We supply teaching and laboratory bench equipment. Our customers want a small robot that moves samples and light workpieces between instruments, so we need a desktop 5-axis robot arm to sell with our existing controller.

1. Volume is 500 a year. Price decides most sales, so this must be a cheap product of its kind.
2. Payload is 1.1 kg, gripper included, with its weight centred at the tool face, anywhere within reach.
3. Reach is at least 440 mm from the base axis to the tool face.
4. Travel: base ±150°; shoulder from 70° below level, over the top, to 150°; elbow ±115°; wrist pitch ±90° with a gripper fitted; wrist roll at least one full turn.
5. Speed: base 90°/s, shoulder 60°/s, elbow 90°/s, pitch 120°/s, roll 180°/s.
6. It returns to a taught point within 0.5 mm at full reach.
7. The arm weighs no more than 6.5 kg, so that one person can carry it to another bench.
8. It bolts to our tables with four M6 on a 60 mm square. The foot covers no more than 90 × 90 mm, and the cable leaves at table height.
9. The tool face has four M3 threads on a 20 mm circle round a 5 mm pilot hole, to suit our grippers.
10. The controller gives 24 V, five stepper drivers of up to 3 A each, five 3.3 V switch inputs and one 37-way D-sub connector with 5 A per pin. Nothing on the arm may exceed 24 V.
11. After power-up, every axis finds its own zero without the user measuring anything.
12. It works in dry rooms at 15 to 35 °C, up to eight hours a day.
13. A college technician can change a motor, belt or sensor with hand tools.

**Design reasoning**

## What the load asks of each joint

The worst case is the arm straight out and level. The links are 203.2 and 152.4 mm long, the tool face is 44.2 mm beyond the wrist, and the shoulder stands 95.5 mm out from the base axis. Reach is their sum, 495 mm.

| Joint | Needed | Rated (half of stall, rounded down) |
|---|---|---|
| Shoulder | payload 1.1 × 9.81 × 0.400 = 4.3 N m; with the links about 7.2 | 1.2 × 19.5 × 0.98² / 2 = 11.2 N m |
| Elbow | payload 2.1 N m; with forearm and hand about 2.7 | 0.45 × 17.5 × 0.98² / 2 = 3.7 N m |
| Pitch | payload 1.1 × 9.81 × 0.0442 = 0.48 N m | 2 × 0.28 × 3.75 × 0.98² / 2 = 1.0 N m |
| Base | no weight to lift, only inertia | 0.62 × 7.25 × 0.98 / 2 = 2.2 N m |

The links' shares are estimates until the parts are weighed. For the base, I estimate 0.45 kg m² at full reach. Reaching 90°/s in 0.4 s then takes 0.45 × 3.9 = 1.8 N m, before bearing drag.

## Keeping play and weight out of the arm

| Choice | Alternative | Why it loses |
|---|---|---|
| Two belt stages at shoulder and elbow | One belt stage | 19.5:1 from a 14-tooth, 3 mm pinion needs 273 teeth, a wheel 261 mm across |
| | Low-cost planetary gearbox | 15 arc-minutes of play is 1.7 mm at 400 mm; the target is 0.5 mm |
| Differential wrist, motors in the forearm | A motor in the hand | 220 g at the wrist instead of the elbow adds 0.22 × 9.81 × 0.152 = 0.33 N m at the shoulder, and leads must cross the pitch joint |
| Flat plates on standoffs | Cast links | Tooling for each link at 500 a year, and the bearing seats still need machining |
| Turntable between two needle thrust bearings | Two ball bearings on the column | About 10 N m of tipping puts 500 N on bearings 20 mm apart, but only 230 N across the smaller needle ring, 43.5 mm in mean diameter |

The wrist motors sit 42 mm behind and 43 mm ahead of the elbow axis, so their weights nearly cancel there. The elbow motor sits 30 mm behind the shoulder axis as a small counterweight.

## The shoulder drive sets the sizes

The stages are 14:56 and 16:78. The output pulley's pitch radius is 37.2 mm, so holding the payload pulls the belt with 7.2 / 0.0372 = 194 N. Full rated torque pulls 301 N. I take the catalogue working tension of a 15 mm wide 3GT belt as about 299 N, so the full rating stands just above the belt's limit.

At stall the pull is 22.4 / 0.0372 = 602 N. The far countershaft bearing takes 82 % of it, about 495 N, so it is an F626 with a static rating of 900 N. The 8 mm shaft sees 495 × 17.5 / 50 = 173 MPa in bending. That is too near the yield of soft stainless, so countershafts are 42CrMo4.

The output pulley bolts to the upper arm's far plate, which therefore carries the whole torque. At its 23 mm hole, the 3 mm plate, 55 mm deep, sees about 8 MPa at 11.2 N m. One of the arm's two pivot bearings sits inside the pulley, directly under the belt.

## A hollow base

A fixed 116-tooth pulley stands on four pillars, and the base motor rides round it. A stainless column with a 19 mm bore carries the loom up the axis. The 5 mm turret floor is clamped between the thrust bearings by a nut. A flanged ball bearing only centres it and slides on the column, so the preload passes through the needles alone.

## One gear, used four times

The wrist has two side gears, an output gear and an idler, all the same mitre gear of 32 teeth. With 0.5 N m on each side gear and 21.9 mm mean radius, one mesh carries at most 23 N. Tooth stress is 23 / (10 × 1.37 × 0.36) = 4.7 MPa, and twice that at stall, against a fatigue strength of about 25 MPa for moulded acetal. Shims set mesh and end float. The designed backlash of 0.08 mm at 25.4 mm radius becomes 0.14 mm at the tool face.

## Materials and processes at 500 a year

| Pieces | Material | Process, and what it asks |
|---|---|---|
| Link plates, turret floor | 6061-T6, 3 and 5 mm | Laser-cut; bearing seats reamed, or milled in the floor, because they are press fits |
| Base block | 6061-T6 | Milled in two set-ups |
| Pillars, link standoffs, tie posts | 6061-T6 hexagon | Turned; the bar's flats stay as bought |
| Wrist hubs, pitch disc, tool flange | 6061-T6 | Turned |
| Motor standoffs, corner blocks | Steel, zinc-plated | Cut from bar and tapped |
| Base, output and wrist pulleys | 6061-T6 toothed bar | Turned; grooves come with the bar |
| Axles, column, wrist shafts | Stainless 303 | Turned; all but the column have ground seats, with undercuts for the wheel |
| Countershafts | 42CrMo4 | Turned, flats milled, journals ground |
| Mitre gears | Acetal | Moulded; cored to an even wall, gate in a dimple of the hidden back |
| Motor mounts | S235, 5 mm | Laser-cut, tapped |
| Index ring, column nut | Brass C360 | Turned |

Motors, the other pulleys, belts, bearings, shims and fasteners are bought.

## Thirty-five leads

Five motors with four leads and five Hall switches with three make 35 leads, which fit the 37-way plug. The largest motor current is 2.8 A. The loom is tied in the base block, so a pull on it ends there. Each loop over the shoulder and elbow is tied at both ends, and no lead branches off between the ties. No cable crosses the wrist, so roll is endless.

Magnets pass the Hall switches. The base's home lies at −172°, near the end of travel, so it is sought one way only.

## Building up from the far side

1. Press the keyed column into the base pulley and screw block, pillars and pulley together.
2. Add the turret floor with its motor, belt, thrust bearings, index ring and nut.
3. Build up the far plates with their pulleys, axles and output belts.
4. Insert the shimmed differential.
5. Close forearm, upper arm and turret with the near plates, each carrying its motor and belt.
6. Tension the belts, plug in, tie the loops and home.

Motors and sensor boards are released by outside screws. Motor slots give 2.5 mm of travel; the shoulder and elbow axles slide in slots to tension the output belts. The base belt comes off over the block, once the arm is unbolted and unplugged. Any other belt needs one or more side plates lifted.

## Check against the brief

| Need | Verdict |
|---|---|
| 1. Volume and price | Only the gear needs a mould; not costed, so parts and assembly must be priced before release |
| 2. Payload 1.1 kg | Static hold met by calculation at every joint; lifting at speed to be tested |
| 3. Reach 440 mm | Met, 495 mm |
| 4. Travel | Set limits are ±175°, −83° to 173°, ±130°, pitch beyond ±90° and endless roll; cable loops to be tested |
| 5. Speeds | To be tested; the fastest motor turns at 90 × 17.5 / 6 = 263 rpm |
| 6. 0.5 mm return | To be tested |
| 7. 6.5 kg | About 5.5 kg estimated, without brakes, which leaves 1.0 kg for them; to be weighed |
| 8. Table fixing | Met, 76.2 mm square foot, M6 on 60; the cable leaves on the table through a 12.5 mm high channel under the block |
| 9. Tool face | Met, four M3 on a 20 mm circle round a 5 mm bore |
| 10. Controller | 24 V at most, 2.8 A and 35 leads fit; the brakes need the last two pins, and whether the controller can feed 24 V to these must be checked |
| 11. Self-homing | Five switches fitted; shoulder and elbow have theirs in mid-travel, so homing must start from the parked pose; repeatability to be tested |
| 12. Duty and room | Shielded ball bearings, no seals; motor heat and belt life to be tested |
| 13. Service | Planned for hand tools, but most belts need one or more side plates off; not shown until a technician has tried each change |

These weak spots come with the low price, and the work named in them is still open:

- There are no encoders, so a missed step goes unseen until the next homing. There are no hard stops either; base, shoulder and elbow need them, to save the cables after a missed step or a homing run the wrong way.
- One full base step moves the tool 2.1 mm at full reach, so fine positioning relies on microstepping. The buyer must be asked whether the controller's drivers can do it.
- A stalled shoulder pulls its output belt to twice the working tension. The belt must be wider, unless its maker confirms that it bears this peak.
- Tensioning an output belt moves the joint axis slightly, so the arm must be recalibrated; a method that a technician can follow must be worked out.
- A full load centred more than about 48 mm beyond the tool face exceeds the pitch rating.
- A powered gripper needs its own cable outside the arm.

## A power cut drops the arm

There are no brakes: without current the arm sinks, so it must be parked folded, but a power cut leaves no time for that, and the arm and its load can come down on someone's hand. Before release, the shoulder and elbow need brakes that close without current, catch a full load at full reach and can be freed by hand to fold the arm for homing; room for them must still be found, as there is too little behind the motors.

design.py (build123d, millimetres) builds the pieces and their assembly, and ends with product, the parts list, where each made piece names the folder of its shop programs. Its other words: bodies: what moves as one, the first standing still; joins: how the copies of a body hold; joints: a tree, each at 0 in the pose drawn; couples: gears, screws, belts and cables; cables: drawn only; order: each copy with the way it comes from, and how far; show: about six seconds of the product at work; stands: false if it is held, hung or bolted down; mounted: what a wall, door or bench holds; yearly: how many are made in a year; spec: the ratings, loads, sizes and flows of such a product; drives: what moves each axis; tools: tool points with their payload. Part 1 of 3:

FILE: design.py
"""Five-axis desktop arm: flat plates on standoffs, five steppers, toothed belts and a mitre-gear wrist."""
import math
from collections import defaultdict, namedtuple

from build123d import *


SHOULDER = (95.5, 206)  # out from the base axis, above the table
UPPER_L, FORE_L, FLANGE_L = 203.2, 152.4, 44.2
BASE_TURN, SHOULDER_ANGLE, ELBOW_ANGLE, PITCH_ANGLE = 12.5, 118.2, -108.5, 2
BASE_LIMIT, ELBOW_LIMIT, PITCH_LIMIT = 175, 130, 180  # the bare flange swings right through the fork
BASE_HOME, PITCH_HOME = -172, 110  # at the end of the base's range and of a fitted tool's, so that each is sought one way only
SHOULDER_LIMITS = (-83, 173)

# ---- Toothed belts: pitch, land inside and back outside the pitch line, radius and height of the tooth, whose root is rounded by their difference
Form = namedtuple("Form", "name pitch land back tooth_r tooth_h")
GT2 = Form("2GT", 2, 0.254, 0.38, 0.6, 0.75)  # 1.2 wide, 1.5 over the root; one arc envelops the standard's tip and flanks
GT3 = Form("3GT", 3, 0.381, 0.89, 0.9, 1.14)  # 1.8 wide, 2.28 over the root
GROOVE_PLAY = 0.03  # a pulley's groove is this much larger than the tooth all round
Belt = namedtuple("Belt", "form length width wheel pinion")  # wheel, pinion: teeth
BASE_BELT = Belt(GT2, 308, 9, 116, 16)
SHOULDER_BELT_1 = Belt(GT3, 228, 15, 56, 14)
SHOULDER_BELT_2 = Belt(GT3, 339, 15, 78, 16)
ELBOW_BELT_1 = Belt(GT2, 264, 9, 80, 16)
ELBOW_BELT_2 = Belt(GT3, 414, 9, 56, 16)
NEAR_BELT = Belt(GT2, 466, 6, 60, 16)
FAR_BELT = Belt(GT2, 296, 6, 60, 16)


def pitch_r(form, teeth):
    return teeth * form.pitch / (2 * math.pi)


def tip_r(form, teeth):
    return pitch_r(form, teeth) - form.land


def centres(belt):
    """The distance between the pulleys at which the belt is taut."""
    big, small, c = pitch_r(belt.form, belt.wheel), pitch_r(belt.form, belt.pinion), belt.length / 2
    for _ in range(30):
        a = math.asin((big - small) / c)
        c = (belt.length - big * (math.pi + 2 * a) - small * (math.pi - 2 * a)) / (2 * math.cos(a))
    return c


def ratio(*belts):
    return math.prod(belt.wheel / belt.pinion for belt in belts)


def polar(r, angle, about=(0, 0)):
    return about[0] + r * math.cos(math.radians(angle)), about[1] + r * math.sin(math.radians(angle))


def ring_of(r, count, start=0, about=(0, 0)):
    return [polar(r, start + k * 360 / count, about) for k in range(count)]


def square_of(side, about=(0, 0)):
    return ring_of(side / math.sqrt(2), 4, 45, about)


# ---- Standard parts
CLEAR = {2: 2.2, 3: 3.4, 4: 4.5, 5: 5.5, 6: 6.6}  # clearance holes
CLOSE = 3.1  # an M3 in a plate's hole of this size locates the plate
PITCH = {2: 0.4, 3: 0.5, 4: 0.7, 5: 0.8}
LEAD_IN, PRESS = 0.3, 0.01  # chamfer at a seat; interference of a press fit
Bearing = namedtuple("Bearing", "name bore outside width ring flange_d flange_t")  # ring: the inner ring's outside
SMALL = Bearing("flanged ball bearing F686ZZ, 6 x 13 x 5", 6, 13, 5, 8.2, 15, 1.1)
PIVOT = Bearing("flanged ball bearing F6800ZZ, 10 x 19 x 5", 10, 19, 5, 12.9, 21, 1)
HEAVY = Bearing("flanged ball bearing F626ZZ, 6 x 19 x 6", 6, 19, 6, 9.5, 22, 1.5)  # beside the shoulder's output belt: 500 N at stall, static rating 900 N
STEADY = Bearing("ball bearing 6900ZZ, 10 x 22 x 6", 10, 22, 6, 14, 0, 0)  # an axle's far bearing, in the output pulley under its belt
SWIVEL = Bearing("flanged ball bearing F6705ZZ, 25 x 32 x 4", 25, 32, 4, 27.4, 34, 1)
RACEWAY, RING_GAP = 0.3, 0.05  # the balls are drawn as a plain ring that runs in the inner ring's groove
Thrust = namedtuple("Thrust", "name bore outside height")
LOWER_THRUST = Thrust("needle thrust bearing AXK5070 with two AS washers, 50 x 70 x 5", 50, 70, 5)
UPPER_THRUST = Thrust("needle thrust bearing AXK3552 with two AS washers, 35 x 52 x 4", 35, 52, 4)
THRUST_WASHER = 1
Plug = namedtuple("Plug", "piece name pitch size socket")  # size, socket: wide, thick, long
PH = Plug("Motor plug", "JST PHR-6, 2 A", 2, (13.8, 4.5, 6.85), (16, 7, 4.5))
XH = Plug("Shoulder motor plug", "JST XHP-6, 3 A", 2.5, (15.7, 4.1, 7.5), (17.4, 5.75, 4.5))
PLUG_IN, PLUG_KEY = 3.5, (3, 0.6)
PLUG_WAYS, WINDING_WAYS = 6, (1, 3, 4, 6)  # a motor's two windings end on these ways of its socket; the other two are empty
Frame = namedtuple("Frame", "side screws pilot pilot_h shaft shaft_l front rear corner plug")
NEMA17 = Frame(42.3, 31, 22, 2, 5, 24, 8, 9, 4.5, PH)
NEMA23 = Frame(56.4, 47.14, 38.1, 1.6, 6.35, 24, 5, 14, 4, XH)
NEMA17_TAP, NEMA23_HOLE, NEMA23_HEAD = 4.5, 5.1, 4.8
Motor = namedtuple("Motor", "frame length torque amps grams")  # holding torque in N m
BASE_MOTOR = Motor(NEMA17._replace(shaft_l=20), 60, 0.62, 2, 500)
SHOULDER_MOTOR = Motor(NEMA23, 56, 1.2, 2.8, 700)
ELBOW_MOTOR = Motor(NEMA17, 40, 0.45, 2, 310)
WRIST_MOTOR = Motor(NEMA17, 34, 0.28, 1.3, 220)
FLAT = 0.5  # on every shaft that carries a pulley
PLUG_GRIP = 0.04  # a socket is this much smaller than what it grips
Pulley = namedtuple("Pulley", "form teeth face bore flange_d hub_d hub_l screw screw_l flanges", defaults=[2])
RIM = 1  # thickness of a bought pulley's flanges
WIDE_PINION = Pulley(GT2, 16, 10, 5, 13, 13, 6, 3, 4)
WRIST_PINION = Pulley(GT2, 16, 7, 5, 15, 13, 6, 3, 4)
FAR_PINION = WRIST_PINION._replace(flange_d=13)  # the elbow belt passes close by
SHOULDER_PINION = Pulley(GT3, 14, 16, 6.35, 16, 16, 5.5, 3, 4)
SHOULDER_WHEEL = Pulley(GT3, 56, 16, 8, 56, 22, 8, 4, 5, flanges=1)  # its belt slides on from the plate's side
ELBOW_WHEEL = SHOULDER_WHEEL._replace(form=GT2, teeth=80, face=10, flange_d=55)
SHOULDER_COUNTER_PINION = Pulley(GT3, 16, 16, 8, 18, 18, 7, 4, 5)
ELBOW_COUNTER_PINION = SHOULDER_COUNTER_PINION._replace(face=10)
SMALL_MAGNET, LARGE_MAGNET, GLUE_GAP = (3, 2), (5, 3), 0.1

# ---- Base
BLOCK, BLOCK_H = 76.2, 16
TABLE_BOLTS = 60
CHANNEL_W, CHANNEL_H, CHANNEL_ANGLE = 16, 12.5, 153.5  # the loom's way under the block
BUNDLE, LOOM_Z, ANCHOR_R = 10.6, 6.7, 21  # the ten cables together; where a tie anchors them
ANCHOR_BAND, ANCHOR_HEAD = (4.8, 1.3), (6, 8, 8)
POCKET_W, POCKET_REACH, POCKET_H, POCKET_R = 9, 14.5, 13.6, 3  # holds that tie's head, so that a pull on the loom ends in the block
HEX_LARGE, HEX_SMALL = 9.525, 6  # across flats; the large bar is 3/8 inch
BLOCK_HOLES, BLOCK_HOLE_D = [(-23, -3), (14.5, 6.5)], 4  # beside the column
PILLAR_R, PILLAR_L = 31, 62.5
PILLAR_SEAT_D, PILLAR_SEAT_H, PILLAR_SCREW_L = 9.5, 9.4, 75  # a steel screw runs through each pillar and draws it tight between block and pulley
PILLAR_SPIGOT_D, PILLAR_SPIGOT_L, PILLAR_PLAY = 7.5, 1.5, 0.1
PILLAR_TAP, PILLAR_DRILLED = 7.1, 8.3  # blind, so that the thrust bearing's seat stays whole
TAP_DEPTH = {3: 9, 5: 13}
PULLEY_Z = BLOCK_H + PILLAR_L
BASE_PULLEY_H, THRUST_SINK, THRUST_PLAY, BOSS_H = 11.5, 2, 0.2, 14
BASE_BELT_Z = PULLEY_Z + 5
COLUMN_D, COLUMN_BORE, COLUMN_PLAY, COLUMN_FOOT, COLUMN_TOP = 25.4, 19, 0.06, 13.5, 108
COLLAR_D, COLLAR_H, COLUMN_PRESS, COLUMN_PRESS_L = 29, 2.5, 0.07, 4.5  # the column is pressed into the pulley up to its collar
KEY_W, KEY_L, KEY_SINK, KEYWAY_TO, KEY_Z = 3, 6, 1.8, 13.9, PULLEY_Z + 10.5  # DIN 6885; it enters the pulley before the press fit does
KEY_GRIP = 0.02  # its seat is P9
COLUMN_FLAT, COLUMN_SLIP = 11.2, 0.03  # the flat clocks the index ring; that and the swivel bearing slide on the column
BUSH_BORE, BUSH_L, BUSH_RIM_D, BUSH_RIM, BUSH_PLAY = 17, 7, 22, 1, 0.06  # at both ends of the column
BARB, BARB_L, BARB_GROOVE_D, BARB_GROOVE_W = 0.3, 2, 19.8, 2.5
NUT_PITCH, RELIEF_D, RELIEF_W = 1, 23.6, 1.6  # M25 x 1
INDEX_SPIGOT, INDEX_T, FLAT_PLAY = 2.7, 2.5, 0.05
NUT_H, NUT_D, NUT_FLATS = 5, 34, 32
BASE_SENSOR_R, BASE_SENSOR_ANGLE = 22.5, 150

# ---- Plates: their inner faces lie this far from the arm's middle plane
PLATE, TURRET_IN, UPPER_IN, FORE_IN = 3, 47.5, 41.5, 35.5
FLOOR_T = 5
FLOOR_Z = PULLEY_Z + BASE_PULLEY_H - THRUST_SINK + LOWER_THRUST.height
DECK_Z = FLOOR_Z + FLOOR_T
RECESS_D, RECESS_Z = UPPER_THRUST.outside + 2 * THRUST_PLAY, DECK_Z - THRUST_WASHER  # centres the upper thrust bearing's lower washer
INDEX_Z = RECESS_Z + UPPER_THRUST.height
NUT_Z = INDEX_Z + INDEX_T
TURRET_REAR, TURRET_TOP, TURRET_CHIN, TURRET_NECK, NOSE_R, FLOOR_FRONT, CORNER_R = -105.5, 168, 38.5, 11, 35, 37.3, 1.5
COUNTER_ANGLE = 225.2  # leaves over 2.5 between the shoulder's motor and the base's, so that both can use their slots
SHOULDER_COUNTER = polar(centres(SHOULDER_BELT_2), COUNTER_ANGLE, SHOULDER)
SHOULDER_MOTOR_AT = polar(centres(SHOULDER_BELT_1), 180, SHOULDER_COUNTER)
BASE_MOTOR_AT = (-centres(BASE_BELT), 0)
TURRET_STANDOFFS = [(-102, 163.8), (71.8, 138.5), (28, 181.8)]
CORNER_L, CORNER_W, CORNER_H, CORNER_END, CORNER_UP = 12, 8, 8, 3.5, 4.3
CORNER_SCREWS = [(-101.5, DECK_Z + CORNER_UP), (33.3, DECK_Z + CORNER_UP)]
CORNER_STEP = CORNER_L - 2 * CORNER_END  # from a block's side screw to its floor screw
FLOOR_SCREWS = [(x + way * CORNER_STEP, side * (TURRET_IN - CORNER_W / 2)) for (x, _), way in zip(CORNER_SCREWS, (1, -1)) for side in (1, -1)]
TRAVEL, AXLE_SLOT = 2.5, (-2, 5.5)  # what a motor slides, and an axle back and forward, to tension its belt
SHOULDER_WINDOW, SMALL_WINDOW, PILOT_HOLE = 20.5, 16.5, 22.2
UPPER_TAIL, UPPER_HALF, ELBOW_R, TAIL_R = 54.2, 27.6, 25.2, 8
UPPER_STANDOFFS = [(114.3, 22.9), (114.3, -22.9)]
ELBOW_COUNTER = (UPPER_L - centres(ELBOW_BELT_2), 0)
ELBOW_MOTOR_AT = (ELBOW_COUNTER[0] - centres(ELBOW_BELT_1), 0)
FORE_TAIL, FORE_HALF, WRIST_R = 64, 23.4, 18.8
FORE_STANDOFFS = [(76.5, 17.6), (76.5, -17.6)]
NECK_D, NECK_L, NECK_FOOT = 4.8, 8, 1  # a forearm standoff is turned down where the near belt passes
UPPER_TIE_POST, FORE_TIE_POST = (17, -3), (-10, 14)  # on the near plates, where the cable loops come in
TIE_POST_L, TIE_NECK_D, TIE_NECK_L, TIE_POST_HEAD = 42, 5, 3, 1.5
NEAR_MOTOR_AT, FAR_MOTOR_AT = (FORE_L - centres(NEAR_BELT), 0), (FORE_L - centres(FAR_BELT), 0)
MOUNT, MOUNT_T, MOUNT_R, POST_L, POST_AF, POST_STUD, POST_TAP = 42, 5, 5, 18, 5.5, 4, 7
POSTS = [(-14, 0), (14, 0)]
FAR_POSTS = [(5, -14), (5, 14)]  # clear of the elbow belt
ELBOW_POSTS = [(-x, -y) for x, y in (POSTS[1], FAR_POSTS[0])]  # the mount turned round
MOTOR_STANDOFF_L = 27
SHOULDER_FACE, ELBOW_FACE, WRIST_FACE = TURRET_IN - MOTOR_STANDOFF_L, UPPER_IN - POST_L - MOUNT_T, FORE_IN - POST_L - MOUNT_T  # the motors' flanges

# ---- Shafts and output pulleys
AXLE_D, AXLE_COLLAR_D, SLIP = 12, 12.5, 0.01  # what slides into a bearing is ground to g6
COUNTER_D, COUNTER_FLAT_L, COUNTER_FLOAT = 8, 10, 0.1
UNDERCUT, UNDERCUT_W = 0.15, 0.8  # room for the grinding wheel at a shoulder
OUTPUT_BORE, OUTPUT_SCREWS = 19, ring_of(16, 4, 45)
OUTPUT_SPIGOT_D, OUTPUT_SPIGOT_L, OUTPUT_PLAY = 23, 2.5, 0.04  # centres the far plate on the pulley
SHOULDER_HUB_D, SHOULDER_HUB_L = 44, 2  # holds the shoulder pulley off its plate
BELT_PLAY, WHEEL_GAP = 1, 1.3  # a pulley is this much wider than its belt; a countershaft's wheel stands this far from the plate

# ---- Wrist: distances are from the point where the two axes cross
MODULE, GEAR_TEETH, GEAR_FACE, PRESSURE, BACKLASH = 1.5875, 32, 10, 20, 0.08  # 16 DP mitre gears
GEAR_BACK, GEAR_WEB, GEAR_BORE, GEAR_DISH, GEAR_FILLET = 27.5, 24, 16, 15.3, 0.8
GEAR_CORING = [(16.8, GEAR_BACK), (17.1, GEAR_WEB), (18.4, GEAR_WEB), (21.2, GEAR_BACK)]  # keeps the moulded wall even
GATE_R, GATE_WELL_D, GATE_WELL_H = 12.5, 5, 1.5  # the gate lies in a dimple, below the face that seats on the hub
GEAR_SCREW_R = 11.5
GEAR_SCREWS = ring_of(GEAR_SCREW_R, 4, 45)
LIMITER_BORE, LIMITER_D, LIMITER_HEAD, LIMITER_PRESS = 3.2, 4.8, (6.2, 0.5), 0.1  # knurled steel sleeves take the screws' force through the acetal
HUB_FRONT, HUB_FLOOR, HUB_RECESS, SPIGOT_PLAY, GEAR_PLAY = 23.5, 32.3, 16, 0.06, 0.08
WRIST_RIM_D, WRIST_RIM_T, WRIST_PULLEY_BACK = 44, 0.8, 35.1
WRIST_CORE_D, WRIST_CORE_PRESS, WRIST_PULLEY_W = 32, 0.06, 6.7  # the toothed ring is pressed on its hub up to the rim
HUB_CONE, HUB_D, FLANGE_T, FLANGE_SPIGOT, FLANGE_BORE = 31.3, 31.4, 6, 2, 5
HUB_END, IDLER_END = FLANGE_L - FLANGE_T, 35
TOOL_HOLES = ring_of(10, 4)  # tool face: four M3 on a 20 circle round a 5 H7 pilot, sizes
CROSS_HALF, SHIM_T, SHIM_D = HUB_FRONT - SMALL.flange_t, 1, 8  # packs of shims set the gears' mesh and end float
CENTRE_D, CENTRE_L, CENTRE_FLAT, END_TAP = 14, 24, 5.3, 7  # the cross shaft's boss, and the flat on which the spindle's collar stops
SPINDLE_D, SPINDLE_PRESS, SPINDLE_COLLAR_D, SPINDLE_COLLAR_END = 9, 0.02, 11.5, 19
END_FLOAT = 0.02  # an end screw seats on its shaft, this far beyond the last ring, so that its force doesn't pass through the balls
SPINDLE_END, CROSS_END = HUB_FLOOR + SMALL.flange_t + END_FLOAT, FORE_IN - SMALL.flange_t + SMALL.width + END_FLOAT
DISC_D, DISC_T, DISC_BOSS_H, DISC_SOCKET, DISC_CORNER = 29, 3, 0.4, 1.5, 1  # carries the pitch magnet on the cross shaft's far end
WRIST_BELT_Z = (GEAR_BACK + WRIST_PULLEY_BACK - WRIST_RIM_T) / 2

# ---- Homing sensor: x runs from the middle of the board's two screws toward the joint
BOARD_X, BOARD_W, BOARD_T = (-16.8, 2.7), 15.4, 1.6
BOARD_SCREWS = [(0, 5.2), (0, -5.2)]
HALL_X, HALL, HALL_LIFT, HALL_LEG = 7.2, (3.2, 4.1, 1.5), 1.95, 0.4  # TO-92 flat: long, wide, thick
HALL_PINS, HALL_HOLE = [(-2.5, k * 1.27) for k in (1, 0, -1)], 0.75
GRID, HEADER_X, HEADER_PIN, HEADER_HOLE, HEADER_STEP, HEADER_REACH, PIN_TAIL = 2.54, -10.6, 0.64, 1, 1.5, 3, 1
HEADER_PINS = [(HEADER_X, k * GRID) for k in (1, 0, -1)]
SENSOR_PLUG_X, SENSOR_PLUG_L = HEADER_X - HEADER_STEP - GRID, 14
TONGUE_W, TONGUE_T, RIB_W, RIB_L = 5, 0.7, 1, 5  # the header's locking tongue lies between two ribs of the plug, which keep it from going on reversed
WINDOW_X, HALL_SLOT_W, HALL_SLOT_END = (-32, -3.2), 6, 10.5
FAR_WINDOW_END = -38  # room to draw the plug off
WRIST_SENSOR_R = 11.5
SHOULDER_SENSOR_R, ELBOW_SENSOR_R = 28, 49
# where a board lies on its link, and the way it points
SHOULDER_SENSOR = (polar(SHOULDER_SENSOR_R + HALL_X, COUNTER_ANGLE, SHOULDER), COUNTER_ANGLE - 180)
ELBOW_SENSOR = ((UPPER_L - ELBOW_SENSOR_R - HALL_X, 0), 0)
WRIST_SENSOR = ((FORE_L - WRIST_SENSOR_R - HALL_X, 0), 0)
BASE_SENSOR = (polar(BASE_SENSOR_R + HALL_X, BASE_SENSOR_ANGLE), BASE_SENSOR_ANGLE - 180)
# The magnets pass their switches with the upper arm 45 degrees up and the elbow straight. At the wrist the far switch reads the pitch itself
# and the near one its side gear, so that pitch and then roll have one home each
SHOULDER_MAGNET, ELBOW_MAGNET, WRIST_MAGNET = (-SHOULDER_SENSOR_R, 0), (-ELBOW_SENSOR_R, 0), (WRIST_SENSOR_R, 0)
BASE_MAGNET, PITCH_MAGNET = polar(BASE_SENSOR_R, BASE_SENSOR_ANGLE + BASE_HOME), polar(WRIST_SENSOR_R, PITCH_HOME)
TIE_W, TIE_T, TIE_HEAD = 2.5, 1, 4.5
WRAP, WRAP_PITCH, WRAP_GAP, LEAD_PAIR = 11.5, 11, 0.8, 3.8  # the spiral wrap round the bundle; the two wrist sensors' cables side by side
BRACKET_X, BRACKET_T, BRACKET_SCREWS = (-34, 2.4), 5, [(-23, 0), (-30, 0)]  # carries the base's board; screwed from under the floor, outside the belt
LOOM_PLUG, LOOM_PLUG_AT = (46, 70, 16), (205, 150)  # D-sub 37 in its hood, where the controller stands

UP = (Align.CENTER, Align.CENTER, Align.MIN)
DOWN = (Align.CENTER, Align.CENTER, Align.MAX)


def shifted(points, by):
    return [(x + by[0], y + by[1]) for x, y in points]


def board_screws(sensor):
    at, angle = sensor
    return [polar(y, angle + 90, at) for _, y in BOARD_SCREWS]


# ---- Holes of the plates, by kind
Holes = namedtuple("Holes", "plain tapped seats")  # [(place, diameter)] each


def holes(plain=(), tapped=(), seats=()):
    return Holes(*([(at, d) for points, d in kind for at in points] for kind in (plain, tapped, seats)))


TURRET_SCREWS = TURRET_STANDOFFS + CORNER_SCREWS
MAGNET_HOLE = LARGE_MAGNET[0] + GLUE_GAP
SMALL_SEAT, HEAVY_SEAT, PIVOT_SEAT = (bearing.outside - PRESS for bearing in (SMALL, HEAVY, PIVOT))
NEAR_SEAT, FAR_SEAT = ([(0, 0)], PIVOT_SEAT), ([(0, 0)], OUTPUT_SPIGOT_D)
UPPER_SEAT, FORE_SEAT = ([ELBOW_COUNTER], SMALL_SEAT), ([(FORE_L, 0)], SMALL_SEAT)
TURRET_PLAIN = [(TURRET_STANDOFFS, CLOSE), (CORNER_SCREWS, CLEAR[3])]
NEAR_TURRET_HOLES = holes(TURRET_PLAIN, [], [([SHOULDER_COUNTER], SMALL_SEAT)])
FAR_TURRET_HOLES = holes(TURRET_PLAIN, [(board_screws(SHOULDER_SENSOR), 2)], [([SHOULDER_COUNTER], HEAVY_SEAT)])
NEAR_UPPER_HOLES = holes([([*UPPER_STANDOFFS, UPPER_TIE_POST], CLOSE)], [], [NEAR_SEAT, UPPER_SEAT])
FAR_UPPER_HOLES = holes([(UPPER_STANDOFFS, CLOSE), (OUTPUT_SCREWS, CLEAR[4]), ([SHOULDER_MAGNET], MAGNET_HOLE)], [(board_screws(ELBOW_SENSOR), 2)], [FAR_SEAT, UPPER_SEAT])
NEAR_FORE_HOLES = holes([([*FORE_STANDOFFS, FORE_TIE_POST], CLOSE)], [(board_screws(WRIST_SENSOR), 2)], [NEAR_SEAT, FORE_SEAT])
FAR_FORE_HOLES = holes([(FORE_STANDOFFS, CLOSE), (OUTPUT_SCREWS, CLEAR[4]), ([ELBOW_MAGNET], MAGNET_HOLE)], [(board_screws(WRIST_SENSOR), 2)], [FAR_SEAT, FORE_SEAT])
BRACKET_FEET = [polar(x, BASE_SENSOR[1], BASE_SENSOR[0]) for x, _ in BRACKET_SCREWS]
BRACKET_HOLES = holes([(HALL_PINS[1:2], 5), (HEADER_PINS[1:2], 8)], [(BOARD_SCREWS, 2), (BRACKET_SCREWS, 3)])  # the plain ones clear the solder joints
FLOOR_HOLES = holes([(FLOOR_SCREWS + BRACKET_FEET, CLEAR[3])], [], [([(0, 0)], SWIVEL.outside - PRESS)])
MOUNT_HOLES = holes([(square_of(NEMA17.screws), CLEAR[3])], [(POSTS + FAR_POSTS, 3)], [([(0, 0)], NEMA17.pilot + 0.1)])  # NEMA 17 face


# ---- Features that several pieces share
def turned(profile):
    """A round piece about z from its half section: (r, z), or (r, z, chamfer) at a corner that is broken."""
    with BuildPart() as piece:
        with BuildSketch(Plane.XZ):
            Polygon(*broken(profile), align=None)
        revolve(axis=Axis.Z)
    return piece.part


def broken(profile):
    points = []
    for before, (r, z, *cut), after in zip([profile[-1], *profile], profile, [*profile[1:], profile[0]]):
        if not cut:
            points.append((r, z))
        for other in (before, after) if cut else ():
            share = cut[0] / math.dist((r, z), other[:2])
            points.append((r + (other[0] - r) * share, z + (other[1] - z) * share))
    return points


def tube(bore, outside, z0, z1, edge=0):
    corner = (edge,) if edge else ()
    return turned([(bore / 2, z0), (outside / 2, z0, *corner), (outside / 2, z1, *corner), (bore / 2, z1)])


def tapped_end(d, depth):
    """The room of a blind tapped hole that goes down from z = 0: its mouth, the thread, the drill's run-on and point."""
    core, drilled = (d - PITCH[d]) / 2, depth + 3 * PITCH[d]
    return turned([(0, 0), (d / 2, 0), (d / 2, -depth), (core, -depth), (core, -drilled), (0, -drilled - core * math.tan(math.radians(31)))])


def both_ends(z0, z1):
    return Location((0, 0, z1)), Location((0, 0, z0), (180, 0, 0))


def tangent(point, centre, r, side):
    """Where a line from the point touches the circle."""
    away = math.degrees(math.atan2(point[1] - centre[1], point[0] - centre[0]))
    return polar(r, away + side * math.degrees(math.acos(r / math.dist(point, centre))), centre)


def slots(points, d):
    with BuildSketch() as sketch:
        with Locations(*points):
            SlotCenterToCenter(TRAVEL, d)
    return sketch.sketch


def axle_slot(at, angle):
    with BuildSketch() as sketch:
        with Locations(polar(sum(AXLE_SLOT) / 2, angle, at)):
            SlotCenterToCenter(AXLE_SLOT[1] - AXLE_SLOT[0], CLEAR[5], rotation=angle)
    return sketch.sketch


def sensor_window(sensor, end=FAR_WINDOW_END):
    at, angle = sensor
    with BuildSketch() as sketch:
        with Locations((WINDOW_X[1], 0)):
            Rectangle(WINDOW_X[1] - end, BOARD_W, align=(Align.MAX, Align.CENTER))
        with Locations((HALL_SLOT_END, 0)):
            Rectangle(HALL_SLOT_END - WINDOW_X[0] / 2, HALL_SLOT_W, align=(Align.MAX, Align.CENTER))
        fillet(sketch.vertices(), 1)
    return sketch.sketch.moved(Location(at, angle))


def turret_outline():
    chin, neck = (TURRET_CHIN, DECK_Z), (TURRET_NECK, TURRET_TOP)
    low, high = tangent(chin, SHOULDER, NOSE_R, 1), tangent(neck, SHOULDER, NOSE_R, -1)
    with BuildSketch() as sketch:
        with BuildLine():
            Polyline(high, neck, (TURRET_REAR, TURRET_TOP), (TURRET_REAR, DECK_Z), chin, low)
            ThreePointArc(low, polar(NOSE_R, COUNTER_ANGLE - 180, SHOULDER), high)
        make_face()
        fillet(sketch.vertices().group_by(Axis.X)[0].sort_by(Axis.Y)[-1], CORNER_R)
    return sketch.sketch


def link_outline(tail, half, length, nose_r, widest):
    """A square tail, a taper from x = widest on, and a round nose."""
    x, y = tangent((widest, half), (length, 0), nose_r, -1)
    back = [(widest, half), (-tail, half), (-tail, -half), (widest, -half)] if widest > -tail else [(-tail, half), (-tail, -half)]
    with BuildSketch() as sketch:
        with BuildLine():
            Polyline((x, y), *back, (x, -y))
            ThreePointArc((x, -y), (length + nose_r, 0), (x, y))
        make_face()
        fillet(sketch.vertices().group_by(Axis.X)[0], TAIL_R)
    return sketch.sketch


def upper_outline():
    return link_outline(UPPER_TAIL, UPPER_HALF, UPPER_L, ELBOW_R, 0)


def fore_outline():
    return link_outline(FORE_TAIL, FORE_HALF, FORE_L, WRIST_R, -FORE_TAIL)


def plate(outline, windows, drilled, thickness=PLATE, inner_face=0):
    """A flat piece; its bearing seats have a lead-in on the face that the bearings come from."""
    with BuildPart() as piece:
        with BuildSketch():
            add(outline)
            for window in windows:
                add(window, mode=Mode.SUBTRACT)
        extrude(amount=thickness)
        for at, d in drilled.plain + drilled.tapped:
            with Locations((*at, thickness)):
                Hole(d / 2)
        for at, d in drilled.seats:
            with Locations(Location((*at, inner_face), (0 if inner_face else 180, 0, 0))):
                CounterSinkHole(d / 2, d / 2 + LEAD_IN, counter_sink_angle=90)
    return piece.part


def teeth_along(form, point, first, count, play=0):
    """The closed outline of a belt's teeth or a pulley's grooves. point(s, h): s along the pitch line, h outside it."""
    r, root, diagonal = form.tooth_r + play, form.tooth_h - form.tooth_r, math.sqrt(0.5)
    half = [(r + root, 0), (r + root * (1 - diagonal), root * (1 - diagonal)), (r, root)]
    tooth = [*((-s, depth) for s, depth in half), (0, root + r), *half[::-1], (form.pitch - r - root, 0)]
    edges = []
    for k in range(count):
        p = [point(first + k * form.pitch + s, -form.land - depth) for s, depth in tooth]
        edges += [*(Edge.make_three_point_arc(*p[i:i + 3]) for i in (0, 2, 4)), Edge.make_line(*p[6:])]
    return Wire(edges)


def toothed(form, teeth):
    """A timing pulley's section, with a groove on +x."""
    r = pitch_r(form, teeth)
    return Face(teeth_along(form, lambda s, h: polar(r + h, math.degrees(s / r)), 0, teeth, GROOVE_PLAY))


def d_shape(d, flat, corner):
    """A round hole with a flat on +x."""
    with BuildSketch() as sketch:
        Circle(d / 2)
        split(bisect_by=Plane.YZ.offset(flat), keep=Keep.BOTTOM)
        fillet(sketch.vertices().group_by(Axis.X)[-1], corner)
    return sketch.sketch


# ---- Base
def make_base_block():
    with BuildPart() as block:
        Box(BLOCK, BLOCK, BLOCK_H, align=UP)
        with BuildSketch():
            with Locations(polar(BLOCK / 2, CHANNEL_ANGLE)):
                Rectangle(BLOCK, CHANNEL_W, rotation=CHANNEL_ANGLE)
        extrude(amount=CHANNEL_H, mode=Mode.SUBTRACT)
        with BuildSketch(Plane.XY.rotated((0, 0, CHANNEL_ANGLE))):
            with Locations((ANCHOR_R, CHANNEL_W / 2)):
                RectangleRounded(POCKET_W, POCKET_REACH + CHANNEL_W / 2, POCKET_R, align=(Align.CENTER, Align.MAX))
        extrude(amount=POCKET_H, mode=Mode.SUBTRACT)
        with Locations((0, 0, BLOCK_H)):
            CounterSinkHole(COLUMN_D / 2, COLUMN_D / 2 + LEAD_IN, counter_sink_angle=90)
            with Locations(*square_of(TABLE_BOLTS)):  # four M6 hold the arm to the table
                Hole(CLEAR[6] / 2)
            with Locations(*BLOCK_HOLES):
                Hole(BLOCK_HOLE_D / 2)
            with Locations(*ring_of(PILLAR_R, 4)):
                Hole((PILLAR_SPIGOT_D + PILLAR_PLAY) / 2, PILLAR_SPIGOT_L + LEAD_IN)
        with Locations(*[Location(at) * Rot(180, 0, 0) for at in ring_of(PILLAR_R, 4)]):
            CounterBoreHole(CLEAR[5] / 2, PILLAR_SEAT_D / 2, PILLAR_SEAT_H)
    return block.part


def hexagon(af, length):
    with BuildPart() as bar:
        with BuildSketch():
            RegularPolygon(af / 2, 6, major_radius=False)
        extrude(amount=length)
    return bar.part


PILLAR_SPIGOT = [(0, -PILLAR_SPIGOT_L), (PILLAR_SPIGOT_D / 2, -PILLAR_SPIGOT_L, LEAD_IN), (PILLAR_SPIGOT_D / 2, 0)]


def make_pillar():
    with BuildPart() as pillar:
        add(hexagon(HEX_LARGE, PILLAR_L))
        add(turned([*PILLAR_SPIGOT, (0, 0)]))
        Hole(CLEAR[5] / 2)
    return pillar.part


THREAD_Z, FLAT_Z, PRESS_TOP = NUT_Z - 0.5, INDEX_Z - INDEX_SPIGOT - 0.2, PULLEY_Z + COLLAR_H + COLUMN_PRESS_L
COLUMN_SEAT_TOP = THREAD_Z - RELIEF_W
COLUMN_BODY = [((COLUMN_D - COLUMN_PLAY) / 2, COLUMN_FOOT, 0.5), ((COLUMN_D - COLUMN_PLAY) / 2, PULLEY_Z), (COLLAR_D / 2, PULLEY_Z)]
COLUMN_SEATS = [((SWIVEL.bore + over) / 2, z) for over, span in ((COLUMN_PRESS, (PULLEY_Z + COLLAR_H, PRESS_TOP)), (-COLUMN_SLIP, (PRESS_TOP + 0.5, COLUMN_SEAT_TOP))) for z in span]
BARB_GROOVE = BUSH_L - (BARB_L + BARB_GROOVE_W) / 2  # where it begins, from either end of the column
KEY_SEAT = Plane.YZ.offset(SWIVEL.bore / 2 - KEY_SINK).shift_origin((SWIVEL.bore / 2 - KEY_SINK, 0, KEY_Z)).location


def make_column():
    with BuildPart() as column:
        add(turned([(COLUMN_BORE / 2, COLUMN_FOOT, LEAD_IN), *COLUMN_BODY, (COLLAR_D / 2, PULLEY_Z + COLLAR_H), *COLUMN_SEATS, (RELIEF_D / 2, COLUMN_SEAT_TOP),
                    (RELIEF_D / 2, THREAD_Z), (SWIVEL.bore / 2, THREAD_Z), (SWIVEL.bore / 2, COLUMN_TOP, 0.7), (COLUMN_BORE / 2, COLUMN_TOP, LEAD_IN)]))
        with Locations(*both_ends(COLUMN_FOOT + BARB_GROOVE, COLUMN_TOP - BARB_GROOVE)):
            Cylinder(BARB_GROOVE_D / 2, BARB_GROOVE_W, align=DOWN, mode=Mode.SUBTRACT)
        with Locations((COLUMN_FLAT + COLUMN_D / 2, 0, FLAT_Z)):
            Box(COLUMN_D, COLUMN_D, COLUMN_D, align=UP, mode=Mode.SUBTRACT)
        with Locations(KEY_SEAT):
            add(make_key(KEY_GRIP), mode=Mode.SUBTRACT)
    return column.part


BUSH_R, BARB_R = (COLUMN_BORE - BUSH_PLAY) / 2, COLUMN_BORE / 2 + BARB
BUSH = [(BUSH_BORE / 2, -BUSH_L, 0.2), (BARB_R, -BUSH_L, 0.6), (BARB_R, BARB_L - BUSH_L), (BUSH_R, BARB_L - BUSH_L), (BUSH_R, 0),
        (BUSH_RIM_D / 2, 0), (BUSH_RIM_D / 2, BUSH_RIM), (BUSH_BORE / 2, BUSH_RIM, 0.7)]


def make_cable_bush():
    return turned(BUSH)


BASE_PULLEY_BORE = [(COLLAR_D / 2 + 0.25, 0), (COLLAR_D / 2 + 0.25, COLLAR_H), (SWIVEL.bore / 2, COLLAR_H, LEAD_IN), (SWIVEL.bore / 2, BOSS_H)]


def make_base_pulley():
    with BuildPart() as pulley:
        extrude(toothed(GT2, BASE_BELT.wheel), amount=BASE_PULLEY_H)
        with Locations((0, 0, BASE_PULLEY_H)):
            Cylinder(LOWER_THRUST.outside / 2 + THRUST_PLAY, THRUST_SINK, align=DOWN, mode=Mode.SUBTRACT)
        Cylinder(LOWER_THRUST.bore / 2 - THRUST_PLAY, BOSS_H, align=UP)  # centres the thrust bearing
        add(turned([(0, 0), *BASE_PULLEY_BORE, (0, BOSS_H)]), mode=Mode.SUBTRACT)
        Box(KEYWAY_TO, KEY_W + FLAT_PLAY, BOSS_H, align=(Align.MIN, Align.CENTER, Align.MIN), mode=Mode.SUBTRACT)
        with Locations(*ring_of(PILLAR_R, 4)):
            Cylinder(2.5, PILLAR_TAP, align=UP, mode=Mode.SUBTRACT)
            Cylinder((5 - PITCH[5]) / 2, PILLAR_DRILLED, align=UP, mode=Mode.SUBTRACT)
    return pulley.part


INDEX_RING = [(0, -INDEX_SPIGOT), (UPPER_THRUST.bore / 2 - THRUST_PLAY, -INDEX_SPIGOT, LEAD_IN), (UPPER_THRUST.bore / 2 - THRUST_PLAY, 0),
              (UPPER_THRUST.outside / 2, 0), (UPPER_THRUST.outside / 2, INDEX_T), (0, INDEX_T)]
INDEX_BORE = (SWIVEL.bore + FLAT_PLAY, COLUMN_FLAT + FLAT_PLAY, 2)


def make_index_ring():
    """Lies between the nut and the upper thrust bearing, and can't turn on the column: it carries the base's magnet and keeps the bearing's drag off the nut."""
    with BuildPart() as ring:
        add(turned(INDEX_RING))
        extrude(d_shape(*INDEX_BORE), amount=INDEX_SPIGOT + INDEX_T, both=True, mode=Mode.SUBTRACT)
        with Locations(BASE_MAGNET):
            Hole((SMALL_MAGNET[0] + GLUE_GAP) / 2)
    return ring.part


def make_column_nut():
    with BuildPart() as nut:
        add(tube(SWIVEL.bore, NUT_D, 0, NUT_H))
        with Locations((0, NUT_FLATS / 2 + 2), (0, -NUT_FLATS / 2 - 2)):
            Box(NUT_D, 4, NUT_H, align=UP, mode=Mode.SUBTRACT)
        with Locations(Location((0, 0, NUT_H / 2), (0, 90, 0))):
            Cylinder(1.5, NUT_D, align=UP, mode=Mode.SUBTRACT)
    return nut.part


# ---- Turret, upper arm and forearm
def make_turret_floor():
    with BuildSketch() as outline:
        with Locations(((TURRET_REAR + FLOOR_FRONT) / 2, 0)):
            Rectangle(FLOOR_FRONT - TURRET_REAR, 2 * (TURRET_IN + PLATE))
    windows = [slots([BASE_MOTOR_AT], PILOT_HOLE), slots(square_of(NEMA17.screws, BASE_MOTOR_AT), CLEAR[3])]
    with BuildPart() as floor:
        add(plate(outline.sketch, windows, FLOOR_HOLES, FLOOR_T, RECESS_Z - FLOOR_Z))
        with Locations((0, 0, FLOOR_T)):
            Hole(RECESS_D / 2, DECK_Z - RECESS_Z)
    return floor.part


def make_corner_block():
    with BuildPart() as block:
        Box(CORNER_L, CORNER_W, CORNER_H, align=UP)
        with Locations((-CORNER_STEP / 2, 0, CORNER_H), Location((CORNER_STEP / 2, 0, CORNER_UP), (90, 0, 0))):
            Hole(1.5)
    return block.part


def make_near_turret_plate():
    windows = [axle_slot(SHOULDER, COUNTER_ANGLE - 180), slots([SHOULDER_MOTOR_AT], SHOULDER_WINDOW), slots(square_of(NEMA23.screws, SHOULDER_MOTOR_AT), CLEAR[5])]
    return plate(turret_outline(), windows, NEAR_TURRET_HOLES)


def make_far_turret_plate():
    return plate(turret_outline(), [axle_slot(SHOULDER, COUNTER_ANGLE - 180), sensor_window(SHOULDER_SENSOR)], FAR_TURRET_HOLES, inner_face=PLATE)


def make_near_upper_plate():
    windows = [axle_slot((UPPER_L, 0), 0), slots([ELBOW_MOTOR_AT], SMALL_WINDOW), slots(shifted(ELBOW_POSTS, ELBOW_MOTOR_AT), CLEAR[3])]
    return plate(upper_outline(), windows, NEAR_UPPER_HOLES)


def make_far_upper_plate():
    return plate(upper_outline(), [axle_slot((UPPER_L, 0), 0), sensor_window(ELBOW_SENSOR)], FAR_UPPER_HOLES, inner_face=PLATE)


def make_near_forearm_plate():
    windows = [slots([NEAR_MOTOR_AT], SMALL_WINDOW), slots(shifted(POSTS, NEAR_MOTOR_AT), CLEAR[3]), sensor_window(WRIST_SENSOR, WINDOW_X[0])]
    return plate(fore_outline(), windows, NEAR_FORE_HOLES)


def make_far_forearm_plate():
    windows = [slots([FAR_MOTOR_AT], SMALL_WINDOW), slots(shifted(FAR_POSTS, FAR_MOTOR_AT), CLEAR[3]), sensor_window(WRIST_SENSOR)]
    return plate(fore_outline(), windows, FAR_FORE_HOLES, inner_face=PLATE)


def make_motor_mount():
    with BuildSketch() as outline:
        RectangleRounded(MOUNT, MOUNT, MOUNT_R)
    return plate(outline.sketch, [], MOUNT_HOLES, MOUNT_T)


def standoff(half):
    with BuildPart() as bar:
        with Locations((0, 0, -half)):
            add(hexagon(HEX_SMALL, 2 * half))
        with Locations(*both_ends(-half, half)):
            add(tapped_end(3, TAP_DEPTH[3]), mode=Mode.SUBTRACT)
    return bar.part


def make_turret_standoff():
    return standoff(TURRET_IN)


def make_upper_standoff():
    return standoff(UPPER_IN)


def make_forearm_standoff():
    with BuildPart() as bar:
        add(standoff(FORE_IN))
        add(tube(NECK_D, 2 * HEX_SMALL, FORE_IN - NECK_FOOT - NECK_L, FORE_IN - NECK_FOOT), mode=Mode.SUBTRACT)
    return bar.part


TIE_NECK_Z = TIE_POST_HEAD + TIE_NECK_L / 2


def make_tie_post():
    """Screwed to a plate by its top; a cable tie lies in the neck at its free end."""
    with BuildPart() as post:
        add(hexagon(HEX_SMALL, TIE_POST_L))
        add(tube(TIE_NECK_D, 2 * HEX_SMALL, TIE_POST_HEAD, TIE_POST_HEAD + TIE_NECK_L), mode=Mode.SUBTRACT)
        with Locations((0, 0, TIE_POST_L)):
            add(tapped_end(3, TAP_DEPTH[3]), mode=Mode.SUBTRACT)
    return post.part


def make_motor_standoff():
    with BuildPart() as bar:
        add(hexagon(HEX_LARGE, MOTOR_STANDOFF_L))
        Hole(2.5)
    return bar.part


# A shaft is two half sections, each from the shoulder of its body out to its end: the one on +z, then the one on -z.
def whole(halves):
    return [(r, -z, *cut) for r, z, *cut in halves[1][::-1]] + halves[0]


def journal(d, shoulder, end):
    neck = d / 2 - UNDERCUT
    return [(neck, shoulder), (neck, shoulder + UNDERCUT_W), (d / 2, shoulder + UNDERCUT_W), (d / 2, end, LEAD_IN), (0, end)]


def shaft_end(d, shoulder, bearing, end):
    return [(d / 2, shoulder, 0.2), *journal(bearing.bore - SLIP, shoulder, end)]


def tapped_shaft(halves, tap, depth):
    with BuildPart() as shaft:
        add(turned(whole(halves)))
        with Locations(*both_ends(-halves[1][-1][1], halves[0][-1][1])):
            add(tapped_end(tap, depth), mode=Mode.SUBTRACT)
    return shaft.part


def hub_end(pulley, belt_z):
    """Where a pulley's hub ends, if the middle of its teeth lies at belt_z and the hub points inward."""
    return belt_z - pulley.face / 2 - RIM - pulley.hub_l


# the middle of each belt, from the arm's middle plane: first stages on the near side, second stages on the far side
SHOULDER_Z1, SHOULDER_Z2 = TURRET_IN - WHEEL_GAP - RIM - SHOULDER_WHEEL.face / 2, UPPER_IN - SHOULDER_HUB_L - (SHOULDER_BELT_2.width + BELT_PLAY) / 2
ELBOW_Z1, ELBOW_Z2 = UPPER_IN - WHEEL_GAP - RIM - ELBOW_WHEEL.face / 2, FORE_IN - (ELBOW_BELT_2.width + BELT_PLAY) / 2
SHOULDER_FLATS = [hub_end(SHOULDER_WHEEL, SHOULDER_Z1) + SHOULDER_WHEEL.hub_l / 2, -hub_end(SHOULDER_COUNTER_PINION, SHOULDER_Z2) - SHOULDER_COUNTER_PINION.hub_l / 2]
ELBOW_FLATS = [hub_end(ELBOW_WHEEL, ELBOW_Z1) + ELBOW_WHEEL.hub_l / 2, -hub_end(ELBOW_COUNTER_PINION, ELBOW_Z2) - ELBOW_COUNTER_PINION.hub_l / 2]


def axle_halves(inside, belt_z, outside):
    """An axle runs in two bearings: one in its link's near plate, one in the output pulley."""
    return shaft_end(AXLE_D, inside - PIVOT.flange_t, PIVOT, outside), shaft_end(AXLE_D, belt_z - STEADY.width / 2, STEADY, outside)


SHOULDER_AXLE, ELBOW_AXLE = axle_halves(UPPER_IN, SHOULDER_Z2, TURRET_IN), axle_halves(FORE_IN, ELBOW_Z2, UPPER_IN)
AXLE_COLLAR_BORE, AXLE_COLLAR_L = PIVOT.bore + 0.1, TURRET_IN - (UPPER_IN - PIVOT.flange_t + PIVOT.width)
SHOULDER_SLEEVE_L, ELBOW_SLEEVE_L = TURRET_IN - SHOULDER_Z2 - STEADY.width / 2, UPPER_IN - ELBOW_Z2 - STEADY.width / 2


def make_shoulder_axle():
    return tapped_shaft(SHOULDER_AXLE, 5, TAP_DEPTH[5])


def make_elbow_axle():
    return tapped_shaft(ELBOW_AXLE, 5, TAP_DEPTH[5])


def make_axle_collar():
    return tube(AXLE_COLLAR_BORE, AXLE_COLLAR_D, 0, AXLE_COLLAR_L)


def make_shoulder_sleeve():
    return tube(AXLE_COLLAR_BORE, AXLE_COLLAR_D, 0, SHOULDER_SLEEVE_L)


def make_elbow_sleeve():
    return tube(AXLE_COLLAR_BORE, AXLE_COLLAR_D, 0, ELBOW_SLEEVE_L)


def counter_end(inside, bearing):
    """It slides in its bearing, so that a plate lifts off by hand."""
    return shaft_end(COUNTER_D - SLIP, inside - bearing.flange_t - COUNTER_FLOAT / 2, bearing, inside - bearing.flange_t + bearing.width)


SHOULDER_SHAFT, ELBOW_SHAFT = (counter_end(TURRET_IN, SMALL), counter_end(TURRET_IN, HEAVY)), (counter_end(UPPER_IN, SMALL),) * 2


def countershaft(halves, flats):
    with BuildPart() as shaft:
        add(turned(whole(halves)))
        with Locations(*[(COUNTER_D - FLAT, 0, z) for z in flats]):
            Box(COUNTER_D, COUNTER_D, COUNTER_FLAT_L, mode=Mode.SUBTRACT)
    return shaft.part


def make_shoulder_countershaft():
    return countershaft(SHOULDER_SHAFT, SHOULDER_FLATS)


def make_elbow_countershaft():
    return countershaft(ELBOW_SHAFT, ELBOW_FLATS)


def output_profiles(belt, hub):
    """Outside: the spigot and the hub, from the plate's side. Inside: from the other side, the bearing's seat and the lip that it stops on."""
    width, spigot, seat = belt.width + BELT_PLAY, (OUTPUT_SPIGOT_D - OUTPUT_PLAY) / 2, (STEADY.outside - PRESS) / 2
    top, lip = width + hub + OUTPUT_SPIGOT_L, (width + STEADY.width) / 2
    outside = [(0, top), (spigot, top, LEAD_IN), (spigot, width + hub), *([(SHOULDER_HUB_D / 2, width + hub), (SHOULDER_HUB_D / 2, width)] if hub else [])]
    return outside, [(seat + 1, 0), (seat, 0, LEAD_IN), (seat, lip), (OUTPUT_BORE / 2, lip), (OUTPUT_BORE / 2, top + 0.5)]

def output_pulley(belt, hub=0):
    width, (outside, inside) = belt.width + BELT_PLAY, output_profiles(belt, hub)
    with BuildPart() as pulley:
        extrude(toothed(belt.form, belt.wheel), amount=width)
        add(turned([*outside, (0, width)]))
        add(turned([(0, -1), (inside[0][0], -1), *inside, (0, inside[-1][1])]), mode=Mode.SUBTRACT)
        with Locations(*OUTPUT_SCREWS):
            Hole(2)
    return pulley.part


def make_shoulder_pulley():
    return output_pulley(SHOULDER_BELT_2, SHOULDER_HUB_L)


def make_elbow_pulley():
    return output_pulley(ELBOW_BELT_2)


# ---- Wrist
CONE = MODULE * GEAR_TEETH / math.sqrt(2)  # from the apex to the heel, along the pitch cone
DEDENDUM, TOE = 1.2 * MODULE, 1 - GEAR_FACE / CONE


def on_cone(height, share=1):
    """(r, z) of the point that lies this high above the pitch cone at the heel, drawn toward the apex by share."""
    return share * (CONE + height) / math.sqrt(2), share * (CONE - height) / math.sqrt(2)


BACK_CONE = sum(on_cone(0))  # r + z all over the gear's back cone


def tooth_gap():
    """The room between two involute teeth, on +x, tapering to the apex."""
    base = CONE * math.cos(math.radians(PRESSURE))
    involute = lambda r: math.tan(a := math.acos(base / r)) - a
    flank = []
    for r in (CONE - DEDENDUM, CONE, CONE + MODULE + 0.3):
        a = (math.pi * MODULE + BACKLASH) / (4 * CONE) + involute(r) - involute(CONE)
        flank.append((r * math.sin(a), r * math.cos(a) - CONE))
    sections = []
    for share in (TOE - 0.1, 1.1):
        left, right = ([(on_cone(h, share)[0], side * t * share, on_cone(h, share)[1]) for t, h in flank] for side in (1, -1))
        sections.append(Wire([Edge.make_three_point_arc(*left), Edge.make_line(left[2], right[2]), Edge.make_three_point_arc(*right[::-1]), Edge.make_line(right[0], left[0])]))
    return Solid.make_loft(sections, ruled=True)


def rounded_section(points, corners, radius):
    """A round piece about z whose half section has these corners rounded."""
    with BuildPart() as piece:
        with BuildSketch(Plane.XZ) as half:
            Polygon(*points, align=None)
            fillet([half.vertices().sort_by_distance((*corner, 0))[0] for corner in corners], radius)
        revolve(axis=Axis.Z)
    return piece.part


def gear_coring():
    return rounded_section(GEAR_CORING, GEAR_CORING[1:3], GEAR_FILLET)


def gate_well():
    return Pos(GATE_R, 0, GEAR_BACK) * turned([(0, -GATE_WELL_H), (GATE_WELL_D / 2, 0), (0, 0)])


def make_mitre_gear():
    web, dish = (GEAR_DISH, GEAR_WEB), on_cone(-DEDENDUM - 3, TOE)
    blank = [(GEAR_BORE / 2 + 0.04, GEAR_WEB), web, dish, on_cone(MODULE, TOE), on_cone(MODULE), (BACK_CONE - GEAR_BACK, GEAR_BACK), (GEAR_BORE / 2, GEAR_BACK)]
    with BuildPart() as gear:
        add(rounded_section(blank, [web], GEAR_FILLET))
        add(gear_coring(), mode=Mode.SUBTRACT)
        add(gate_well(), mode=Mode.SUBTRACT)
        gap = tooth_gap()
        with PolarLocations(0, GEAR_TEETH):
            add(gap, mode=Mode.SUBTRACT)
        with Locations(*[(*at, GEAR_BACK) for at in GEAR_SCREWS]):
            Hole((LIMITER_D - LIMITER_PRESS) / 2)
    return gear.part


def hub_profile(outside, end):
    """What carries a gear: its spigot, the seat of two flanged bearings and the recess behind them."""
    seat, spigot = SMALL_SEAT / 2, (GEAR_BORE - GEAR_PLAY) / 2
    return [(seat, HUB_FRONT, LEAD_IN), (spigot, HUB_FRONT, LEAD_IN), (spigot, GEAR_BACK), *outside, (HUB_RECESS / 2, end, LEAD_IN), (HUB_RECESS / 2, HUB_FLOOR), (seat, HUB_FLOOR, LEAD_IN)]


def coned(end):
    return [(BACK_CONE - GEAR_BACK, GEAR_BACK), (BACK_CONE - HUB_CONE, HUB_CONE), (HUB_D / 2, HUB_CONE), (HUB_D / 2, end)]


WRIST_RIM_Z, WRIST_CORE_R = WRIST_PULLEY_BACK - WRIST_RIM_T, (WRIST_CORE_D + WRIST_CORE_PRESS) / 2
SIDE_HUB = [(WRIST_CORE_R, GEAR_BACK, LEAD_IN), (WRIST_CORE_R, WRIST_RIM_Z), (WRIST_RIM_D / 2, WRIST_RIM_Z), (WRIST_RIM_D / 2, WRIST_PULLEY_BACK)]


def make_side_hub():
    with BuildPart() as hub:
        add(turned(hub_profile(SIDE_HUB, WRIST_PULLEY_BACK)))
        with Locations(*[(*at, WRIST_PULLEY_BACK) for at in GEAR_SCREWS]):
            Hole(1.5)
        with Locations((*WRIST_MAGNET, WRIST_PULLEY_BACK)):
            Hole((SMALL_MAGNET[0] + GLUE_GAP) / 2, SMALL_MAGNET[1])
    return hub.part


def make_wrist_pulley():
    with BuildPart() as pulley:
        extrude(toothed(GT2, NEAR_BELT.wheel), amount=WRIST_PULLEY_W)
        with Locations((0, 0, WRIST_PULLEY_W)):
            CounterSinkHole(WRIST_CORE_D / 2, WRIST_CORE_D / 2 + LEAD_IN, counter_sink_angle=90)
    return pulley.part


def gear_hub(end, hole):
    with BuildPart() as hub:
        add(turned(hub_profile(coned(end), end)))
        with Locations(*[(*at, end) for at in GEAR_SCREWS]):
            Hole(hole / 2)
    return hub.part


def make_roll_hub():
    return gear_hub(HUB_END, CLEAR[3])


def make_idler_hub():
    return gear_hub(IDLER_END, 3)


FLANGE = [(FLANGE_BORE / 2, HUB_END - FLANGE_SPIGOT), ((HUB_RECESS - SPIGOT_PLAY) / 2, HUB_END - FLANGE_SPIGOT, LEAD_IN), ((HUB_RECESS - SPIGOT_PLAY) / 2, HUB_END),
          (HUB_D / 2, HUB_END), (HUB_D / 2, FLANGE_L, LEAD_IN), (FLANGE_BORE / 2, FLANGE_L, LEAD_IN)]


def make_tool_flange():
    with BuildPart() as flange:
        add(turned(FLANGE))
        with Locations(*[(*at, FLANGE_L) for at in GEAR_SCREWS + TOOL_HOLES]):
            Hole(1.5)
    return flange.part


def cross_arm(body, end):
    """One of the four arms of the wrist's cross: from its body, a shoulder for the shims and the journal."""
    shoulder = CROSS_HALF - SHIM_T
    return [*body, (SHIM_D / 2, body[-1][1]), (SHIM_D / 2, shoulder), *journal(SMALL.bore - SLIP, shoulder, end)]


SPINDLE_SEAT_R = (SPINDLE_D + SPINDLE_PRESS) / 2
CROSS = tuple(cross_arm([(CENTRE_D / 2, CENTRE_L / 2, LEAD_IN)], end) for end in (CROSS_END, CROSS_END + DISC_SOCKET))
SPINDLE = (cross_arm([(SPINDLE_COLLAR_D / 2, SPINDLE_COLLAR_END, LEAD_IN)], SPINDLE_END),
           cross_arm([(SPINDLE_COLLAR_D / 2, -CENTRE_FLAT, 0.2), (SPINDLE_SEAT_R, -CENTRE_FLAT), (SPINDLE_SEAT_R, CENTRE_D / 2, LEAD_IN)], SPINDLE_END))
CENTRE_FLAT_L, END_FLAT = SPINDLE_COLLAR_D + 2.5, SMALL.bore / 2 - FLAT


def make_cross_shaft():
    """The roll spindle is pressed through its boss up to the flat; the flat on its far end clocks the pitch disc."""
    with BuildPart() as shaft:
        add(tapped_shaft(CROSS, 4, END_TAP))
        with Locations((CENTRE_FLAT + CENTRE_D / 2, 0, 0)):
            Box(CENTRE_D, CENTRE_D, CENTRE_FLAT_L, mode=Mode.SUBTRACT)
        with Locations((END_FLAT + CENTRE_D / 2, 0, -CROSS_END + END_FLOAT)):
            Box(CENTRE_D, CENTRE_D, CENTRE_D, align=DOWN, mode=Mode.SUBTRACT)
        with Locations(Rot(0, 90, 0)):
            Hole(SPINDLE_D / 2)
    return shaft.part


def make_roll_spindle():
    return tapped_shaft(SPINDLE, 4, END_TAP)


DISC = [(0, 0), (SMALL.ring / 2, 0), (SMALL.ring / 2, DISC_BOSS_H), (DISC_D / 2, DISC_BOSS_H), (DISC_D / 2, DISC_T), (0, DISC_T)]
DISC_BORE = (SMALL.bore + FLAT_PLAY, END_FLAT + FLAT_PLAY, DISC_CORNER)


def make_pitch_disc():
    with BuildPart() as disc:
        add(turned(DISC))
        extrude(d_shape(*DISC_BORE), amount=DISC_SOCKET, mode=Mode.SUBTRACT)
        Hole(CLEAR[4] / 2)
        with Locations(PITCH_MAGNET):
            Hole((SMALL_MAGNET[0] + GLUE_GAP) / 2)
    return disc.part


# ---- Homing sensor
def make_sensor_board():
    with BuildPart() as board:
        with BuildSketch():
            with Locations((sum(BOARD_X) / 2, 0)):
                Rectangle(BOARD_X[1] - BOARD_X[0], BOARD_W)
        extrude(amount=BOARD_T)
        for points, d in ((BOARD_SCREWS, CLEAR[2]), (HALL_PINS, HALL_HOLE), (HEADER_PINS, HEADER_HOLE)):
            with Locations(*points):
                Hole(d / 2)
    return board.part


def bent_pins(points, size, height, to_x):
    with BuildPart() as pins:
        with Locations(*[(x, y, -PIN_TAIL) for x, y in points]):
            Box(size, size, PIN_TAIL + height + size / 2, align=UP)
        with Locations(*[((x + to_x) / 2, y, height) for x, y in points]):
            Box(abs(to_x - points[0][0]), size, size)
    return pins.part


def make_hall_switch():
    with BuildPart() as switch:
        with Locations((HALL_X, 0, BOARD_T + HALL_LIFT)):
            Box(*HALL)
        add(bent_pins(HALL_PINS, HALL_LEG, BOARD_T + HALL_LIFT, HALL_X))
    return switch.part


def make_sensor_header():
    with BuildPart() as header:
        with Locations((SENSOR_PLUG_X + GRID / 2, 0, BOARD_T)):
            Box(GRID, 3 * GRID, GRID, align=UP)
        with Locations((SENSOR_PLUG_X + (GRID - HEADER_REACH) / 2, 0, BOARD_T + GRID)):
            Box(GRID + HEADER_REACH, TONGUE_W, TONGUE_T, align=UP)
        add(bent_pins(HEADER_PINS, HEADER_PIN, BOARD_T + GRID / 2, SENSOR_PLUG_X - HEADER_REACH))
    return header.part


def make_sensor_plug():
    with BuildPart() as plug:
        with Locations((SENSOR_PLUG_X - SENSOR_PLUG_L / 2, 0, BOARD_T)):
            Box(SENSOR_PLUG_L, 3 * GRID, GRID, align=UP)
        with Locations(*[(SENSOR_PLUG_X - RIB_L / 2, side * (3 * GRID - RIB_W) / 2, BOARD_T + GRID) for side in (1, -1)]):
            Box(RIB_L, RIB_W, TONGUE_T, align=UP)
        with Locations(*[(SENSOR_PLUG_X, y, BOARD_T + GRID / 2) for _, y in HEADER_PINS]):
            Box(2 * HEADER_REACH + 1, HEADER_PIN - PLUG_GRIP, HEADER_PIN - PLUG_GRIP, mode=Mode.SUBTRACT)
    return plug.part


def make_sensor_bracket():
    with BuildSketch() as outline:
        with Locations((sum(BRACKET_X) / 2, 0)):
            RectangleRounded(BRACKET_X[1] - BRACKET_X[0], BOARD_W, CORNER_R)
    return plate(outline.sketch, [], BRACKET_HOLES, BRACKET_T)
